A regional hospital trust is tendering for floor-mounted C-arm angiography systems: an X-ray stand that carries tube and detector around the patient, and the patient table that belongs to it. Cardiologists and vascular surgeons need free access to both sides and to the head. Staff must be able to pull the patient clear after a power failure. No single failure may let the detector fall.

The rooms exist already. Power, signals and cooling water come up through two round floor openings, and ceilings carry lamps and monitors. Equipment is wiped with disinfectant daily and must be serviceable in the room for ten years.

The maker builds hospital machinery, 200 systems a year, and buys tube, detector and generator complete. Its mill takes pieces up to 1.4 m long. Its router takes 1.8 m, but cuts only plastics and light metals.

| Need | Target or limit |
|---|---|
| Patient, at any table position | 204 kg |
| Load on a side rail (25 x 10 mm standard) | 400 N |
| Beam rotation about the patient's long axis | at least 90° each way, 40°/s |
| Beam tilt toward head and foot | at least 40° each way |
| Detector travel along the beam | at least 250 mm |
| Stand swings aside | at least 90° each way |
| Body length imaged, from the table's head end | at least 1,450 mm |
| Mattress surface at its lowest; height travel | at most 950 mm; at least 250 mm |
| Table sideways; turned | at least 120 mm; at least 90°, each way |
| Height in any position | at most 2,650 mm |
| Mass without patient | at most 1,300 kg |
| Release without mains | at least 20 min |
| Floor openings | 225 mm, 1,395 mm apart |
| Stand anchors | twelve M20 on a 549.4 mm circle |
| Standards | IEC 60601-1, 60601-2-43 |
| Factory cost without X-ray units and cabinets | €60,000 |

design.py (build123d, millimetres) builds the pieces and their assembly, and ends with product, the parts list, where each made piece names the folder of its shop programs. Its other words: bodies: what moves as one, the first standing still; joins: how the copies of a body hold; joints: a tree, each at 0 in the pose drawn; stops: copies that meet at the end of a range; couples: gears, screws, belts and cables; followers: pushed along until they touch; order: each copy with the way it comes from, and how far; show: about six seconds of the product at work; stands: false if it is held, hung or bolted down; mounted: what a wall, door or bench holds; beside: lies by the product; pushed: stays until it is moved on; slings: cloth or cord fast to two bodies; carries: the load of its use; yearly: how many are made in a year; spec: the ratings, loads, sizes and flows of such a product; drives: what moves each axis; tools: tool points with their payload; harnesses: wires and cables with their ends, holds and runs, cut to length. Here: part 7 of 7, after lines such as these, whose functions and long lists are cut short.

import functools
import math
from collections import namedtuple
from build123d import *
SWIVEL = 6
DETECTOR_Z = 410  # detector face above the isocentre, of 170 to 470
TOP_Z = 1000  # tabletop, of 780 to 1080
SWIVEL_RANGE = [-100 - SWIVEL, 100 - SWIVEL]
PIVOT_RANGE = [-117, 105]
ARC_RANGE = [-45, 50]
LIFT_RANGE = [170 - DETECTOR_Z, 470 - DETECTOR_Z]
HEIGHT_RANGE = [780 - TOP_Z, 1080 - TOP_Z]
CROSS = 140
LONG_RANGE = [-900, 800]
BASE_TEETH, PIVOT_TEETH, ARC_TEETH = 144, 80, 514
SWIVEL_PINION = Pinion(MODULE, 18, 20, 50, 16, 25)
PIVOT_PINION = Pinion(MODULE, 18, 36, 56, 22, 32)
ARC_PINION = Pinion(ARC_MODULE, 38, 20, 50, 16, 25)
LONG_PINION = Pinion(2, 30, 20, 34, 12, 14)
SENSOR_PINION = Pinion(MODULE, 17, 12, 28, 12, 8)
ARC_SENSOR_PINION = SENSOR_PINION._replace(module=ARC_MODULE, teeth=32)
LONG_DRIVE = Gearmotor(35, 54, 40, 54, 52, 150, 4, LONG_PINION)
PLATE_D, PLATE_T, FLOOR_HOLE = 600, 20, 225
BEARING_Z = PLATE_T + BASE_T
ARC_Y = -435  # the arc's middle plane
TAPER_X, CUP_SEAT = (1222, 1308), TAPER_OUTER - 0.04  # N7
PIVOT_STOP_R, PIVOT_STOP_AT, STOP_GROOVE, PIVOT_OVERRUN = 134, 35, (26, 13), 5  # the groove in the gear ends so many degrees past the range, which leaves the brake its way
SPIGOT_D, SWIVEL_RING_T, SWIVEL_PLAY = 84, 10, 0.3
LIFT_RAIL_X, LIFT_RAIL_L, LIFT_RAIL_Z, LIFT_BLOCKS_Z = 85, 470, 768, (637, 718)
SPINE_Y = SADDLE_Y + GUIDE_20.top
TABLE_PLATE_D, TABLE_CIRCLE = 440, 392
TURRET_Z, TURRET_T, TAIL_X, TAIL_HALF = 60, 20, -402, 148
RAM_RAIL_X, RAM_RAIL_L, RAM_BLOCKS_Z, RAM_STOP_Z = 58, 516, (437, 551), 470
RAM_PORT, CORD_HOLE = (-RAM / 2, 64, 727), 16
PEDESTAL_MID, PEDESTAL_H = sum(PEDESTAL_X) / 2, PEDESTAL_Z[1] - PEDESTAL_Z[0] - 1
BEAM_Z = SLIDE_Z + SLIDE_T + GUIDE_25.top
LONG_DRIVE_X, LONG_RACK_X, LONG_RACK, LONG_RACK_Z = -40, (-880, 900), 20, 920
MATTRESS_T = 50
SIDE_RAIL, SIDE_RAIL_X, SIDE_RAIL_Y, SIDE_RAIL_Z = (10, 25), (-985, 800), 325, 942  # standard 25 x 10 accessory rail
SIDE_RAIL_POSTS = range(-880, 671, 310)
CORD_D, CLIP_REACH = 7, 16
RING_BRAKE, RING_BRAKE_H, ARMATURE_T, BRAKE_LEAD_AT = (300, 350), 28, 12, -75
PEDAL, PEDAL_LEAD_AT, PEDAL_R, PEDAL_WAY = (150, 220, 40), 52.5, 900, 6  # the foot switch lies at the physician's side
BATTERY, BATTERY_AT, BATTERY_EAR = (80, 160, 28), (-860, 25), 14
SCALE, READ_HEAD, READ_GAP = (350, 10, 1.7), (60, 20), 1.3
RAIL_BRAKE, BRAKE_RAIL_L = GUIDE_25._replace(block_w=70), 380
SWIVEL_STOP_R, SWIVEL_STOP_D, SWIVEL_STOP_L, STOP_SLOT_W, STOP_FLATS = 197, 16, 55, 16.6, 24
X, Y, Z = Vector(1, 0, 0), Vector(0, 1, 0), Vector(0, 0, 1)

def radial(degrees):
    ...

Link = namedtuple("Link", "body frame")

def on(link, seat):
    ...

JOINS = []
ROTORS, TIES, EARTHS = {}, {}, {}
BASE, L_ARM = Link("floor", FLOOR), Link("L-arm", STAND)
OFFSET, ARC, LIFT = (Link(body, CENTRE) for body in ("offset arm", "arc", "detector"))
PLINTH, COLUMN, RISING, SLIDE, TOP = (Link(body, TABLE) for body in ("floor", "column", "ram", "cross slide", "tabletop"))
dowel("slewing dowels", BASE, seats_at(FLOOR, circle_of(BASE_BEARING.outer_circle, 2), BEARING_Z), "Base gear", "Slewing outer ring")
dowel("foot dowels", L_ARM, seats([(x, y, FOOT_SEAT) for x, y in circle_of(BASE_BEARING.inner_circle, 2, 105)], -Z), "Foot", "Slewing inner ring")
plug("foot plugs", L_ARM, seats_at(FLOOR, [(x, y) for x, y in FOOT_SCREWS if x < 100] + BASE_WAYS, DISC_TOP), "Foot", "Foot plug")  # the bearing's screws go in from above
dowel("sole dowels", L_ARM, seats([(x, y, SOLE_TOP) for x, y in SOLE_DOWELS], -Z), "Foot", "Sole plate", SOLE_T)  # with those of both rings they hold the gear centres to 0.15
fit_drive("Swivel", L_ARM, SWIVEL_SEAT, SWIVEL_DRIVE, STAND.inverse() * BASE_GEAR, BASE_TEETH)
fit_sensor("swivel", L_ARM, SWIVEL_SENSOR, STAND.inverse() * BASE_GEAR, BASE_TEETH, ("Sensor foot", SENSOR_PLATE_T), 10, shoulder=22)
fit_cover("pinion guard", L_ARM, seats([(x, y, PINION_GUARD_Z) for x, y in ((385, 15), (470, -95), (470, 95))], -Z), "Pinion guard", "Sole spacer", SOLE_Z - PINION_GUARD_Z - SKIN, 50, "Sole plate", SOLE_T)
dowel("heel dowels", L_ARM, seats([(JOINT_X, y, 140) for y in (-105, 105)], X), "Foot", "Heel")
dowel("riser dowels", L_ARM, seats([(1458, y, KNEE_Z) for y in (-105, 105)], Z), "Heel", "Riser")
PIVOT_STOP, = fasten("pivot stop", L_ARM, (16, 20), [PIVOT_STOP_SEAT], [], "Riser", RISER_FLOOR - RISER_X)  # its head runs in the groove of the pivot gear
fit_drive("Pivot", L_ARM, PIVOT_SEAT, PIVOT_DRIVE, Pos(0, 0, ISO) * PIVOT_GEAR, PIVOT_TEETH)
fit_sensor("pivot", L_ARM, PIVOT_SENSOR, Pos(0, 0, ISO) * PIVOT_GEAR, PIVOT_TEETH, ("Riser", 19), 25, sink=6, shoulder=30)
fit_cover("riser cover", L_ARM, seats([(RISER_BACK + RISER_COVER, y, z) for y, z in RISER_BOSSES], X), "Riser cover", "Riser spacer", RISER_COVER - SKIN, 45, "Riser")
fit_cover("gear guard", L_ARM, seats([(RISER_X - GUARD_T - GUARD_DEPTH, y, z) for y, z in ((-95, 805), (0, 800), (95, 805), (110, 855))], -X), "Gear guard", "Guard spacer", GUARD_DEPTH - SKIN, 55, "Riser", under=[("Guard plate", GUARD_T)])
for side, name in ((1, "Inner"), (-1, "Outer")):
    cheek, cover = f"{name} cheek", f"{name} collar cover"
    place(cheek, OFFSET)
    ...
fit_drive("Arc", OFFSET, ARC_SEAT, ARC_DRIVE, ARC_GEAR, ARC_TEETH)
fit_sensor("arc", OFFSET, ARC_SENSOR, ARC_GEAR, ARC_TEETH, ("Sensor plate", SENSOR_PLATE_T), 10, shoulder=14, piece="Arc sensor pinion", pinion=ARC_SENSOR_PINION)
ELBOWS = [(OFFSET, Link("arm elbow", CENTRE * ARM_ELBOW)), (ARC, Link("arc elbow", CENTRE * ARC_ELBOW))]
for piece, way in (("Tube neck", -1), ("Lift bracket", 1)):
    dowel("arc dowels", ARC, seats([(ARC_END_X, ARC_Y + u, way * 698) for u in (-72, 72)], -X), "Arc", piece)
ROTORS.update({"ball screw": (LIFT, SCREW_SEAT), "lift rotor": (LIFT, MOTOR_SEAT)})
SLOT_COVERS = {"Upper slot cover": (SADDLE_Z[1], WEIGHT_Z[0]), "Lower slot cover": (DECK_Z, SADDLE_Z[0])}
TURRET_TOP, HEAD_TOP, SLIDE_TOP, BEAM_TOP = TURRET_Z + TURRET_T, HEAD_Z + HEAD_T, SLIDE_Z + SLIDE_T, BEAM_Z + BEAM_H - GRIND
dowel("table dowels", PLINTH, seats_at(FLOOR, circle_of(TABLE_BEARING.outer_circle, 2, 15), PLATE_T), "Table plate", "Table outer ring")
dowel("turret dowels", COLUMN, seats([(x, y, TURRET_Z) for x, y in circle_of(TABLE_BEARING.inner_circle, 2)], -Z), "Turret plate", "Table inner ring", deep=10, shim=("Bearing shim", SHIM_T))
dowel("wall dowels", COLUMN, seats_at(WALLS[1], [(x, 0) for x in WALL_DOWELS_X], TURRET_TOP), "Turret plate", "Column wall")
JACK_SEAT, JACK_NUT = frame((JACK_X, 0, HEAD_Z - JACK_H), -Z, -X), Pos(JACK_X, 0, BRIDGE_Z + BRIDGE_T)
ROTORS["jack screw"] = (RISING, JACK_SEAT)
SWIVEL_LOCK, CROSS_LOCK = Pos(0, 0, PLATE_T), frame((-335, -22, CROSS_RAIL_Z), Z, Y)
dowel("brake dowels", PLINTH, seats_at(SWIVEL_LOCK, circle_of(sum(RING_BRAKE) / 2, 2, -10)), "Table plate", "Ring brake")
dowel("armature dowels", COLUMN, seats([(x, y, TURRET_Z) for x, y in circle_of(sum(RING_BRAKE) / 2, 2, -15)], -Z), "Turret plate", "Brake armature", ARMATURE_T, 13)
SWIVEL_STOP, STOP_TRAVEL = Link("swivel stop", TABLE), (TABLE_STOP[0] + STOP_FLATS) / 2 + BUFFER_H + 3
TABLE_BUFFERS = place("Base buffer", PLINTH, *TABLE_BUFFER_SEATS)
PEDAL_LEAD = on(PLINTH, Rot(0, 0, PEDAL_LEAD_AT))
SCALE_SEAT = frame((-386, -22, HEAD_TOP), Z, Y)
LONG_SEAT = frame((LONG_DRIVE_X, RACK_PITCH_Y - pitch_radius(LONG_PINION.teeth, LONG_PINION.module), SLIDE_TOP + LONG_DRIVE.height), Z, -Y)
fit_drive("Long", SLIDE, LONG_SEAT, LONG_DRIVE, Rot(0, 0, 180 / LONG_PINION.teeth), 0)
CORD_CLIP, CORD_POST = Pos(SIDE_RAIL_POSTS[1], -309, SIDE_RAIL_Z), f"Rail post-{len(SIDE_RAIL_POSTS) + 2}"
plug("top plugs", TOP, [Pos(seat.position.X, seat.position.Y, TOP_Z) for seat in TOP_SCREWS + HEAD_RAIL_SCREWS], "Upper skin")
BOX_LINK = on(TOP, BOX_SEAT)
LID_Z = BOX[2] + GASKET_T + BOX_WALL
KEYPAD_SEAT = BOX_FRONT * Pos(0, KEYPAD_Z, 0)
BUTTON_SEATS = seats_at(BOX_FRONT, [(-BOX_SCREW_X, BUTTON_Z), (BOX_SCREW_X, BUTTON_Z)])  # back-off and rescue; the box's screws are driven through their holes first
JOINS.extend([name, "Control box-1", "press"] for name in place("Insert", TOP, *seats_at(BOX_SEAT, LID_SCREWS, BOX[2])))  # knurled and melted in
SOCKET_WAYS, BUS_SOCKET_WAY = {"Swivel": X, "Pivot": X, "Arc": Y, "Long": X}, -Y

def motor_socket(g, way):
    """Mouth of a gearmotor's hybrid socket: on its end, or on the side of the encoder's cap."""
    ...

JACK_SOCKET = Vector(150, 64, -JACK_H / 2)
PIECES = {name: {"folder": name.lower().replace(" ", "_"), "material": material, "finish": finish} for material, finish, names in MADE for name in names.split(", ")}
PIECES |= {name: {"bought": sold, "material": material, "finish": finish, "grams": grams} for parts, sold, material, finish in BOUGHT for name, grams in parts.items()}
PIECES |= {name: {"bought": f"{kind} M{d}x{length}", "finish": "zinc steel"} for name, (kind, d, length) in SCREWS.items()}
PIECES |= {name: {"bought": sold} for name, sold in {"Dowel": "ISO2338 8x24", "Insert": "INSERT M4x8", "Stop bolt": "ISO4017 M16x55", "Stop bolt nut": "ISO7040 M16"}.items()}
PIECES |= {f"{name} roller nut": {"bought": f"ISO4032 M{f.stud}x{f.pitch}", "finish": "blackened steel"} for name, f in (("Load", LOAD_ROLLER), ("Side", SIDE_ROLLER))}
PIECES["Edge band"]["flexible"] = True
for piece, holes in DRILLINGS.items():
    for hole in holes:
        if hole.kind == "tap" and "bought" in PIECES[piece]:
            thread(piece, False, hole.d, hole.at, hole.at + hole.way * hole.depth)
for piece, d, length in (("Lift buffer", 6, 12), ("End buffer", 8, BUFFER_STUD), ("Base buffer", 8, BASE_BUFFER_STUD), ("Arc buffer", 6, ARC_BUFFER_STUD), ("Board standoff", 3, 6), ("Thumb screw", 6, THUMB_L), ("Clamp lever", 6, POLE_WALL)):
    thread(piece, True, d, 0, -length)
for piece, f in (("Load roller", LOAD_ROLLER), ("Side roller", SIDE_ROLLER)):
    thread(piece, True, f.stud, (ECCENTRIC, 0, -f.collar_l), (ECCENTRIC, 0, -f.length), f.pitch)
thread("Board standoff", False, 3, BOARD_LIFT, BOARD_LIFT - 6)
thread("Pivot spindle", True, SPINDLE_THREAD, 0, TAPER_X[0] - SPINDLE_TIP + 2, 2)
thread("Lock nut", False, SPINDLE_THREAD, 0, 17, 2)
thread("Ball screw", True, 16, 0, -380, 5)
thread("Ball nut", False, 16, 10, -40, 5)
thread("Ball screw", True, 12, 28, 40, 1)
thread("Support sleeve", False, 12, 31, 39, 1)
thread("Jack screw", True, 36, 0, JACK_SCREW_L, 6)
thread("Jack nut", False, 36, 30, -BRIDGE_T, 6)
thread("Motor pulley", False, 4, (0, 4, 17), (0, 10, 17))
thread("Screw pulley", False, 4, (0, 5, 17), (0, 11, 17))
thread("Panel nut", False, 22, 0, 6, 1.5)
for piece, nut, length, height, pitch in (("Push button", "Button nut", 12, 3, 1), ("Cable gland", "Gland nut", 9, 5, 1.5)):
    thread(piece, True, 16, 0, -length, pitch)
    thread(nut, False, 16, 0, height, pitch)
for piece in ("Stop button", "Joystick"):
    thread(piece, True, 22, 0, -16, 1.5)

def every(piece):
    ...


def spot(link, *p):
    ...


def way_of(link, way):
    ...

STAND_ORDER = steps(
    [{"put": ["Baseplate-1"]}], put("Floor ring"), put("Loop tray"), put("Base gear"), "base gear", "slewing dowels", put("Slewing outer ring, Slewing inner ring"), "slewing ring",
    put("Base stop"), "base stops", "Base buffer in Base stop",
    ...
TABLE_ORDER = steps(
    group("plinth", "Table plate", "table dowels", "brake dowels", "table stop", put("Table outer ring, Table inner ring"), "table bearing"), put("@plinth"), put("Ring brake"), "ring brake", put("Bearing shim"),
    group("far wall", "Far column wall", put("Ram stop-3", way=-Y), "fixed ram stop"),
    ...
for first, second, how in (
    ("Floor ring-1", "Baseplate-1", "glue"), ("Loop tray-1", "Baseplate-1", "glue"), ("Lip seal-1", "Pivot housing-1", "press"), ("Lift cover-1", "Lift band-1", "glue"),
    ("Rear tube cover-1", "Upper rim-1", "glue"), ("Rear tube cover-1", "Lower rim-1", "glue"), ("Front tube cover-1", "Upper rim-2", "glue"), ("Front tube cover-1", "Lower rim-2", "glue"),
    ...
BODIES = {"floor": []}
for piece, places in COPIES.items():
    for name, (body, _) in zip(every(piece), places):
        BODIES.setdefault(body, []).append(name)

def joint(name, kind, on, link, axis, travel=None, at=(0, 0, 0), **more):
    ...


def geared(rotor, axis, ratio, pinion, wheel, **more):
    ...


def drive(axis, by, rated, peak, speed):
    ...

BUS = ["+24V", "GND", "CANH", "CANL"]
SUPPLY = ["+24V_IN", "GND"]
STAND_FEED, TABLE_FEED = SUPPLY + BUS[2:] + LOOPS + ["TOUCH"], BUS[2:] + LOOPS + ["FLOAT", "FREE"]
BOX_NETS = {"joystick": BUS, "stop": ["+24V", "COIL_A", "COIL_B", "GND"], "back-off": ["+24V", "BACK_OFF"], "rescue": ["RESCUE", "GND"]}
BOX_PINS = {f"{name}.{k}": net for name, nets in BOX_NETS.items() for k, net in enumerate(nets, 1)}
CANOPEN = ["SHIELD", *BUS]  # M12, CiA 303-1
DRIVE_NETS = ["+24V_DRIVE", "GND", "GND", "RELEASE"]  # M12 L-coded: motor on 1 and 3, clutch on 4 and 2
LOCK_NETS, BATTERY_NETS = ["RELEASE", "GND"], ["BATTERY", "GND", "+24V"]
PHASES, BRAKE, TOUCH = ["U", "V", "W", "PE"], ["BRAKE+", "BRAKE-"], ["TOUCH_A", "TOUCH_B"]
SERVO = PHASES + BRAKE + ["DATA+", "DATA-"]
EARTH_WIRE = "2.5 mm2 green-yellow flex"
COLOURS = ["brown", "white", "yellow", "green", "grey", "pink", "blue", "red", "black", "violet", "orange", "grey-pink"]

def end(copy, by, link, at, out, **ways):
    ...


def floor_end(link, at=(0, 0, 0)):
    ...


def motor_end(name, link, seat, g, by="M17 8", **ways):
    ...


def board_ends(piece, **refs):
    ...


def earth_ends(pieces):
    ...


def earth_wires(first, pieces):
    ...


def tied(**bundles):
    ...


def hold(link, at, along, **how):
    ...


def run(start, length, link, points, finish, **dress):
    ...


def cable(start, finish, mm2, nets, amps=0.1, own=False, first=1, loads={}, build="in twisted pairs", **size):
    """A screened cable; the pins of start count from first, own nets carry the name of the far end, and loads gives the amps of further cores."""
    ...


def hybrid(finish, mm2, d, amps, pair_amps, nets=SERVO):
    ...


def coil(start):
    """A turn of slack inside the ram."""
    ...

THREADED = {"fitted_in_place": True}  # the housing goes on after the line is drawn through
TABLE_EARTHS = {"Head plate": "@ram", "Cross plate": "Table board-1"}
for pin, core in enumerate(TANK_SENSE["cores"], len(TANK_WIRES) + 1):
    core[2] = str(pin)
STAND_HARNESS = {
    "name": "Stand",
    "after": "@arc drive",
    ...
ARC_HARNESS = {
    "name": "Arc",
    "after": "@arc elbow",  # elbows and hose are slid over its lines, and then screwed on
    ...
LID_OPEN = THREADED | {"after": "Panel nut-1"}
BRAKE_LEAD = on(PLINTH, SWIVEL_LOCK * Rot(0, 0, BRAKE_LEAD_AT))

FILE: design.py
TABLE_HARNESSES = [{
    "name": "Screw jack",
    "after": "@nut bridge",
    "ends": {"floor": floor_end(PLINTH, (0, -14, 0)), "jack": end("Screw jack-1", "M17 10", on(RISING, JACK_SEAT), JACK_SOCKET, -X) | THREADED},
    "holds": {"port": hold(RISING, Vector(RAM_PORT) - X * 4, -X, by="Cord grommet-1")},
    "runs": [run("floor", 940, PLINTH, [*coil(180), (-10, 20, 630), (-35, 58, 708)], "port"), run("port", 196, RISING, [], "jack")],
    "cables": [hybrid("jack", 0.5, 9, 1.5, 0.8, SERVO + ["LIMIT_A", "LIMIT_B"])],
}, {
    "name": "Column earth",
    "after": "@ram",
    "ends": earth_ends({"Head gusset": "@ram", "Column wall": "@ram"}),
    "runs": [run("Head gusset earth", 610, COLUMN, [(-365, -95, 600), (-365, -110, 380), (-315, -135, 325), (-272, -148, 380)], "Column wall earth")],
    "wires": [["PE", "Head gusset earth.1", "Column wall earth.1", EARTH_WIRE]],
}, {
    "name": "Table",
    "after": "Table board-1",
    "ends": {"floor": floor_end(PLINTH, (0, 14, 0)), **board_ends("Table board", supply="J1", feed="J6"), **earth_ends(TABLE_EARTHS)},
    "holds": tied(head=13, under=13, deck=13),
    "runs": [
        run("floor", 1020, PLINTH, [*coil(0), (20, -50, 640), (-15, -66, 750), (-70, -56, 803), (-115, -28, 806)], "head"),
        run("head", 390, RISING, [(-128, 105, 802), (-198, 172, 803), (-268, 105, 813)], "under"),
        run("under", 245, SLIDE, [(-278, -45, 822), (-323, -85, 846), (-378, -90, 861)], "deck"),
        run("deck", 200, SLIDE, [], "feed"),
        run("deck", 180, SLIDE, [], "supply"),
        run("head", 175, RISING, [], "Head plate earth"),
        run("deck", 125, SLIDE, [], "Cross plate earth"),
    ],
    "wires": earth_wires(len(SUPPLY + TABLE_FEED) + 1, TABLE_EARTHS),
    "cables": [cable("floor", "supply", 1, SUPPLY, 4), cable("floor", "feed", 0.25, TABLE_FEED, first=len(SUPPLY) + 1, loads=dict(FLOAT=1.15, FREE=1.5))],
}, {
    "name": "Tabletop drive",
    "after": "Table board-1",
    "ends": {"motor": motor_end("Long", SLIDE, LONG_SEAT, LONG_DRIVE, "M12 power 4", exit=-Y), **board_ends("Table board", power="J3", board="J7"),
             "bus": end("Long gearmotor-1", "M12 5", on(SLIDE, LONG_SEAT), motor_socket(LONG_DRIVE, BUS_SOCKET_WAY), BUS_SOCKET_WAY)},
    "holds": tied(drive=10),
    "runs": [run("power", 355, SLIDE, [], "drive"), run("board", 362, SLIDE, [], "drive"), run("drive", 200, SLIDE, [], "motor"), run("drive", 128, SLIDE, [], "bus")],
    "cables": [cable("power", "motor", 1, DRIVE_NETS, 3.5, loads=dict(GND=3.5, RELEASE=0.4)), cable("board", "bus", 0.25, CANOPEN)],
}, {
    "name": "Cross lock",
    "after": "Table board-1",
    "ends": {"lock": end("Brake carriage-1", "lead", on(SLIDE, CROSS_LOCK), (RAIL_BRAKE.block_l / 2, -22, 22), X), **board_ends("Table board", board="J4")},
    "runs": [run("board", 320, SLIDE, [(-400, 48, 864), (-343, 60, 850), (-320, 50, 822)], "lock")],
    "cables": [cable("board", "lock", 0.25, LOCK_NETS, 0.75)],
}, {
    "name": "Cross scale",
    "after": "Table board-1",
    "ends": {"scale": end("Read head-1", "lead", on(SLIDE, SCALE_SEAT), (READ_HEAD[0] / 2, 0, 25), X), **board_ends("Table board", board="J5")},
    "runs": [run("board", 295, SLIDE, [(-430, 92, 868), (-386, 78, 852), (-380, 45, 823)], "scale")],
    "cables": [cable("board", "scale", 0.14, BUS)],
}, {
    "name": "Battery",
    "after": "Table board-1",
    "ends": {"battery": end("Back-up battery-1", "lead", on(SLIDE, Pos(*BATTERY_AT, SLIDE_TOP)), (BATTERY[0] / 2, 0, BATTERY[2] / 2), X), **board_ends("Table board", board="J8")},
    "runs": [run("board", 120, SLIDE, [], "battery")],
    "wires": [[net, f"board.{k}", f"battery.{k}", f"0.75 mm2 {colour}", amps] for k, (net, colour, amps) in enumerate(zip(BATTERY_NETS, ("red", "black", "yellow"), (2.7, 2.7, 0.2)), 1)],
}, {
    "name": "Foot switch",
    "after": "@plinth",
    "ends": {"floor": floor_end(PEDAL_LEAD, (FLOOR_HOLE / 2 - 45, 0, 0)) | {"out": way_of(PEDAL_LEAD, radial(8))}, "pedals": end("Foot switch-1", "M12 4", PEDAL_LEAD, (PEDAL_R, 0, 14), -X) | {"after": "Foot switch-1"}},
    "holds": {"plate": hold(PEDAL_LEAD, (TABLE_PLATE_D / 2 - 10, 0, PEDAL_WAY / 2), X, by="Table plate-1")},
    "runs": [run("floor", 143, PLINTH, [], "plate"), run("plate", 650, PLINTH, [], "pedals")],  # without the spare length that lies on the floor
    "cables": [cable("floor", "pedals", 0.34, ["SCREEN_A", "SCREEN_B", "RECORD_A", "RECORD_B"], own=True, d=PEDAL_WAY)],
}, {
    "name": "Swivel lock",
    "after": "Ring brake-1",
    "ends": {"floor": floor_end(BRAKE_LEAD, (FLOOR_HOLE / 2 - 40, 0, -PLATE_T)) | {"out": way_of(BRAKE_LEAD, radial(20))}, "lock": end("Ring brake-1", "lead", BRAKE_LEAD, (sum(RING_BRAKE) / 4 - 8, 0, -10), -X)},
    "runs": [run("floor", 84, PLINTH, [], "lock")],
    "cables": [cable("floor", "lock", 0.25, BRAKE + BUS, 1.5, True)],
}, {
    "name": "Keypad",
    "after": "Keypad-1",
    "ends": {"keypad": end("Keypad-1", "lead", on(TOP, KEYPAD_SEAT), (0, 0, -10), -Z), "joystick": end("Joystick-1", "JST GH 4", BOX_LINK, (-15, 0, LID_Z - 30), X, row=Z)},
    "runs": [run("keypad", 90, TOP, [], "joystick")],
    "wires": [[net, f"keypad.{k}", f"joystick.{k}", f"AWG26 {colour}", 0.1] for k, (net, colour) in enumerate(zip(BUS, COLOURS), 1)],
}, {
    "name": "Frame earth",
    "after": "@slides",
    "ends": earth_ends({"Tail": "@slides", "Frame beam": "@slides"}),
    "holds": {**tied(tail=5), "post": hold(TOP, (SIDE_RAIL_POSTS[0], -275, SIDE_RAIL_Z - 12.5), Y, tie=f"Rail post-{len(SIDE_RAIL_POSTS) + 1}")},
    "runs": [
        run("Tail earth", 170, SLIDE, [], "tail"),
        run("tail", 1150, SLIDE, [(-930, -260, 800), (-1000, -270, 600), (-930, -300, 390), (-840, -320, 600), (-875, -312, 870)], "post", cover="grey sleeve"),
        run("post", 100, TOP, [], "Frame beam earth"),
    ],
    "wires": [["PE", "Tail earth.1", "Frame beam earth.1", EARTH_WIRE]],
}, {
    "name": "Control box",
    "after": "@control box",
    "ends": {"joystick": end("Joystick-1", "JST PH 4", BOX_LINK, (-25, 0, LID_Z - 40), -Z) | LID_OPEN, "stop": end("Stop button-1", "solder", BOX_LINK, (30, 0, LID_Z - 48), -Z) | LID_OPEN,
             **{name: end(f"Push button-{k}", "lead", on(TOP, seat), (0, 0, -22), -Z) for k, (name, seat) in enumerate(zip(("back-off", "rescue"), BUTTON_SEATS), 1)},
             "jacket": hold(BOX_LINK, (0, 0, 18), Z, by="strip", body=TOP.body), **board_ends("Table board", board="J2")},
    "holds": {**tied(window=CORD_D), "post": hold(on(TOP, CORD_CLIP), (-CLIP_REACH, 0, 0), Z, by="Cord clip-1"), "box": hold(BOX_LINK, (0, 0, -14), Z, by="Cable gland-1")},
    "runs": [
        run("board", 205, SLIDE, [(-615, -82, 850), (-618, -120, 824), (-660, -158, 818)], "window"),
        # The cord's first loop takes the top's travel; its second lets the box be clamped anywhere along the rail.
        run("window", 1250, SLIDE, [(-775, -160, 780), (-790, -170, 560), (-690, -235, 350), (-585, -305, 560), (-584, -309, 880)], "post"),
        run("post", 1500, TOP, [(-545, -309, 985), (-505, -309, 940), (-510, -340, 550), (-610, -380, 250), (-715, -410, 550)], "box"),
        run("box", 32, TOP, [], "jacket"),
        *(run("jacket", length, TOP, [], name) for name, length in zip(BOX_NETS, (135, 135, 75, 75))),
    ],
    "wires": [[net, f"jacket.{k + 1}", pin, f"0.14 mm2 {COLOURS[k]}", 0.1] for k, (pin, net) in enumerate(BOX_PINS.items())],
    "cables": [cable("board", "jacket", 0.14, list(BOX_PINS.values()), build="grey, in twisted pairs", d=CORD_D)],
}]
for k, core in enumerate(core for line in STAND_HARNESS["cables"] if line["from"] == "floor" for core in line.get("cores", [])):
    core[1] = str(k + 1)  # the cores are numbered through at the floor

product = {
    "name": "Floor-mounted C-arm angiography system",
    "yearly": 200,
    "pieces": PIECES,
    "bodies": BODIES,
    "joins": JOINS,
    "joints": [
        # after: stand and table are first moved clear of each other, as the cabinet's collision guard asks; it reads an absolute encoder on each of the eight axes
        joint("swivel", "hinge", BASE, L_ARM, Z, SWIVEL_RANGE, (0, 0, BEARING_Z + 20), after={"table long": -700}),
        joint("pivot", "hinge", L_ARM, OFFSET, X, PIVOT_RANGE, (TAPER_X[1], 0, 0)),
        joint("arc", "hinge", OFFSET, ARC, Y, ARC_RANGE, (0, ARC_Y, 0), after={"table long": -700, "table lift": 40}),
        joint("detector lift", "slide", ARC, LIFT, Z, LIFT_RANGE, (0, SPINE_Y, LIFT_BLOCKS_Z[0])),
        joint("table swivel", "hinge", PLINTH, COLUMN, Z, [-180, 180], (0, 0, PLATE_T + 17), holds_by=["Ring brake-1", "Brake armature-1"], after={"table long": -128}),
        joint("swivel stop", "turn-slide", COLUMN, SWIVEL_STOP, Y, [-STOP_TRAVEL, STOP_TRAVEL], (-SWIVEL_STOP_R, 0, TURRET_Z + TURRET_T / 2), about=[0, 0, 1]),
        joint("table lift", "slide", COLUMN, RISING, Z, HEIGHT_RANGE, (0, 0, sum(RAM_BLOCKS_Z) / 2)),
        joint("table cross", "slide", RISING, SLIDE, Y, [-CROSS, CROSS], (PEDESTAL_MID, 0, HEAD_TOP), holds_by=["Brake carriage-1", "Brake rail-1"], after={"table long": -400}),
        joint("table long", "slide", SLIDE, TOP, X, LONG_RANGE, (LONG_DRIVE_X, 0, BEAM_Z), after={"swivel": 90 - SWIVEL}),  # the legs are imaged with the stand at the side
        *[joint(elbow.body, "hinge", link, elbow, Z, at=(0, 0, -SWIVEL_RING_T / 2), slack=True) for link, elbow in ELBOWS],
        *[joint(name, "hinge", link, Link(name, link.frame * axle), Z) for name, (link, axle) in ROTORS.items()],
    ],
    "stops": [
        *[{"joint": "swivel", "at": travel, "between": ["Sole plate-1", f"Base buffer-{k}"]} for k, travel in enumerate(SWIVEL_RANGE, 1)],
        *[{"joint": "pivot", "at": travel + side * PIVOT_OVERRUN, "between": ["Pivot gear-1", PIVOT_STOP]} for side, travel in zip((-1, 1), PIVOT_RANGE)],
        {"joint": "arc", "at": ARC_RANGE[0], "between": ["Arc stop-1", "Arc buffer-1"]},
        {"joint": "arc", "at": ARC_RANGE[1], "between": ["Arc-1", "Arc buffer-2"]},
        {"joint": "detector lift", "at": LIFT_RANGE[0], "between": ["Lift buffer-2", "Lift saddle-1"]},
        {"joint": "detector lift", "at": LIFT_RANGE[1], "between": ["Lift buffer-1", "Lift saddle-1"]},
        *[{"joint": "table lift", "at": travel, "between": [f"End buffer-{k}", "Ram stop-3"]} for k, travel in enumerate(HEIGHT_RANGE, 1)],
        {"joint": "table cross", "at": -CROSS, "between": ["Cross stop-3", "End buffer-3"]},
        {"joint": "table cross", "at": CROSS, "between": ["Cross stop-3", "End buffer-4"]},
        {"joint": "table long", "at": LONG_RANGE[0], "between": ["Stop lug-1", "End buffer-5"]},
        {"joint": "table long", "at": LONG_RANGE[1], "between": ["Frame bar-1", "End buffer-6"]},
        *[{"joint": "swivel stop.slide", "at": side * STOP_TRAVEL, "between": ["Stop bolt-1", "Turret plate-1"]} for side in (-1, 1)],
    ],
    "followers": [{"joint": "swivel stop.slide", "between": ["Stop bolt nut-1", *TABLE_BUFFERS], "pushed": True}],
    "couples": [
        geared("swivel pinion", "swivel", -BASE_TEETH / SWIVEL_PINION.teeth, "Swivel pinion-1", "Base gear-1"),
        geared("swivel sensor", "swivel", -BASE_TEETH / SENSOR_PINION.teeth, "Sensor pinion-1", "Base gear-1"),
        geared("pivot pinion", "pivot", PIVOT_TEETH / PIVOT_PINION.teeth, "Pivot pinion-1", "Pivot gear-1"),
        geared("pivot sensor", "pivot", PIVOT_TEETH / SENSOR_PINION.teeth, "Sensor pinion-2", "Pivot gear-1"),
        geared("arc pinion", "arc", -ARC_TEETH / ARC_PINION.teeth, "Arc pinion-1", "Arc gear-1"),
        geared("arc sensor", "arc", -ARC_TEETH / ARC_SENSOR_PINION.teeth, "Arc sensor pinion-1", "Arc gear-1"),
        geared("ball screw", "detector lift", 360 / 5, "Ball screw-1", "Ball nut-1", unit=True),
        {"follows": "lift rotor", "drive": "ball screw", "between": ["Motor pulley-1", "Screw pulley-1"], "belt": "Lift belt-1"},
        geared("jack screw", "table lift", -360 / 6, "Jack screw-1", "Jack nut-1", unit=True),
        geared("long pinion", "table long", -360 / (math.pi * LONG_PINION.module * LONG_PINION.teeth), "Long pinion-1", "Long rack-1"),
    ],
    "drives": [
        drive("swivel", ["Swivel gearmotor", "Swivel output shaft"], 500, 700, 10),  # 1.27 N m x 1800, limited by the slip clutch
        drive("pivot", ["Pivot gearmotor", "Pivot output shaft"], 1400, 2200, 40),  # 4.77 N m x 444 x 0.66
        drive("arc", ["Arc gearmotor", "Arc output shaft"], 1100, 1800, 20),  # 2.39 N m x 866, limited by the gearbox
        drive("detector lift", ["Lift motor", "Lift motor shaft"], 1800, 3000, 89),  # 0.64 N m x 2.8 on a lead of 5
        drive("table lift", ["Screw jack", "Jack screw"], 6000, 9000, 20),  # 3.75 N m x 7 on a lead of 6, x 0.22
        drive("table long", ["Long gearmotor", "Long output shaft"], 250, 500, 150),  # 0.19 N m x 63 on a radius of 30, x 0.63
    ],
    "tools": [{"on": "Flat detector-1", "at": spot(LIFT, 0, 0, DETECTOR_Z), "payload_kg": 0}, {"on": "Mattress-1", "at": spot(TOP, 1400, 0, TOP_Z + MATTRESS_T), "payload_kg": 204}],
    "harnesses": [STAND_HARNESS, ARC_HARNESS, *TABLE_HARNESSES],
    "slings": [["Bellows-1", "column", "ram"], *([cover, "arc", "detector"] for piece in SLOT_COVERS for cover in every(piece))],
    "order": STAND_ORDER + TABLE_ORDER,
    "show": [
        {"move": {"table lift": 40, "table long": -350, "table cross": 20, "detector lift": -110}, "seconds": 1},
        {"move": {"arc": 28, "arc elbow": 53, "arm elbow": 30}, "seconds": 0.9},
        {"move": {"pivot": 45, "arc": -15, "arc elbow": -30, "arm elbow": -18, "detector lift": 40}, "seconds": 1.3},
        {"move": {"pivot": -70, "arc": 0, "arc elbow": 0, "arm elbow": 0}, "seconds": 1.8},
        {"move": {"swivel": 90 - SWIVEL, "pivot": 0}, "seconds": 1.3},
        {"move": {"table long": 600}, "seconds": 0.9},
        {"move": {"table long": -350, "table swivel": 12}, "seconds": 0.9},
        {"move": {"swivel": 0, "table swivel": 0}, "seconds": 1},
        {"move": {"detector lift": 0, "table lift": 0, "table long": 0, "table cross": 0}, "seconds": 0.7},
    ],
    "carries": [{"on": ["Upper skin-1"], "newtons": 2000}, {"on": ["Side rail-2"], "newtons": 400}],
    "stands": False,
    "mounted": ["Baseplate-1", "Table plate-1"],
    "beside": ["Foot switch-1"],
    "spec": {"grams": 750000 + 386000},  # stand, and table without its patient
}
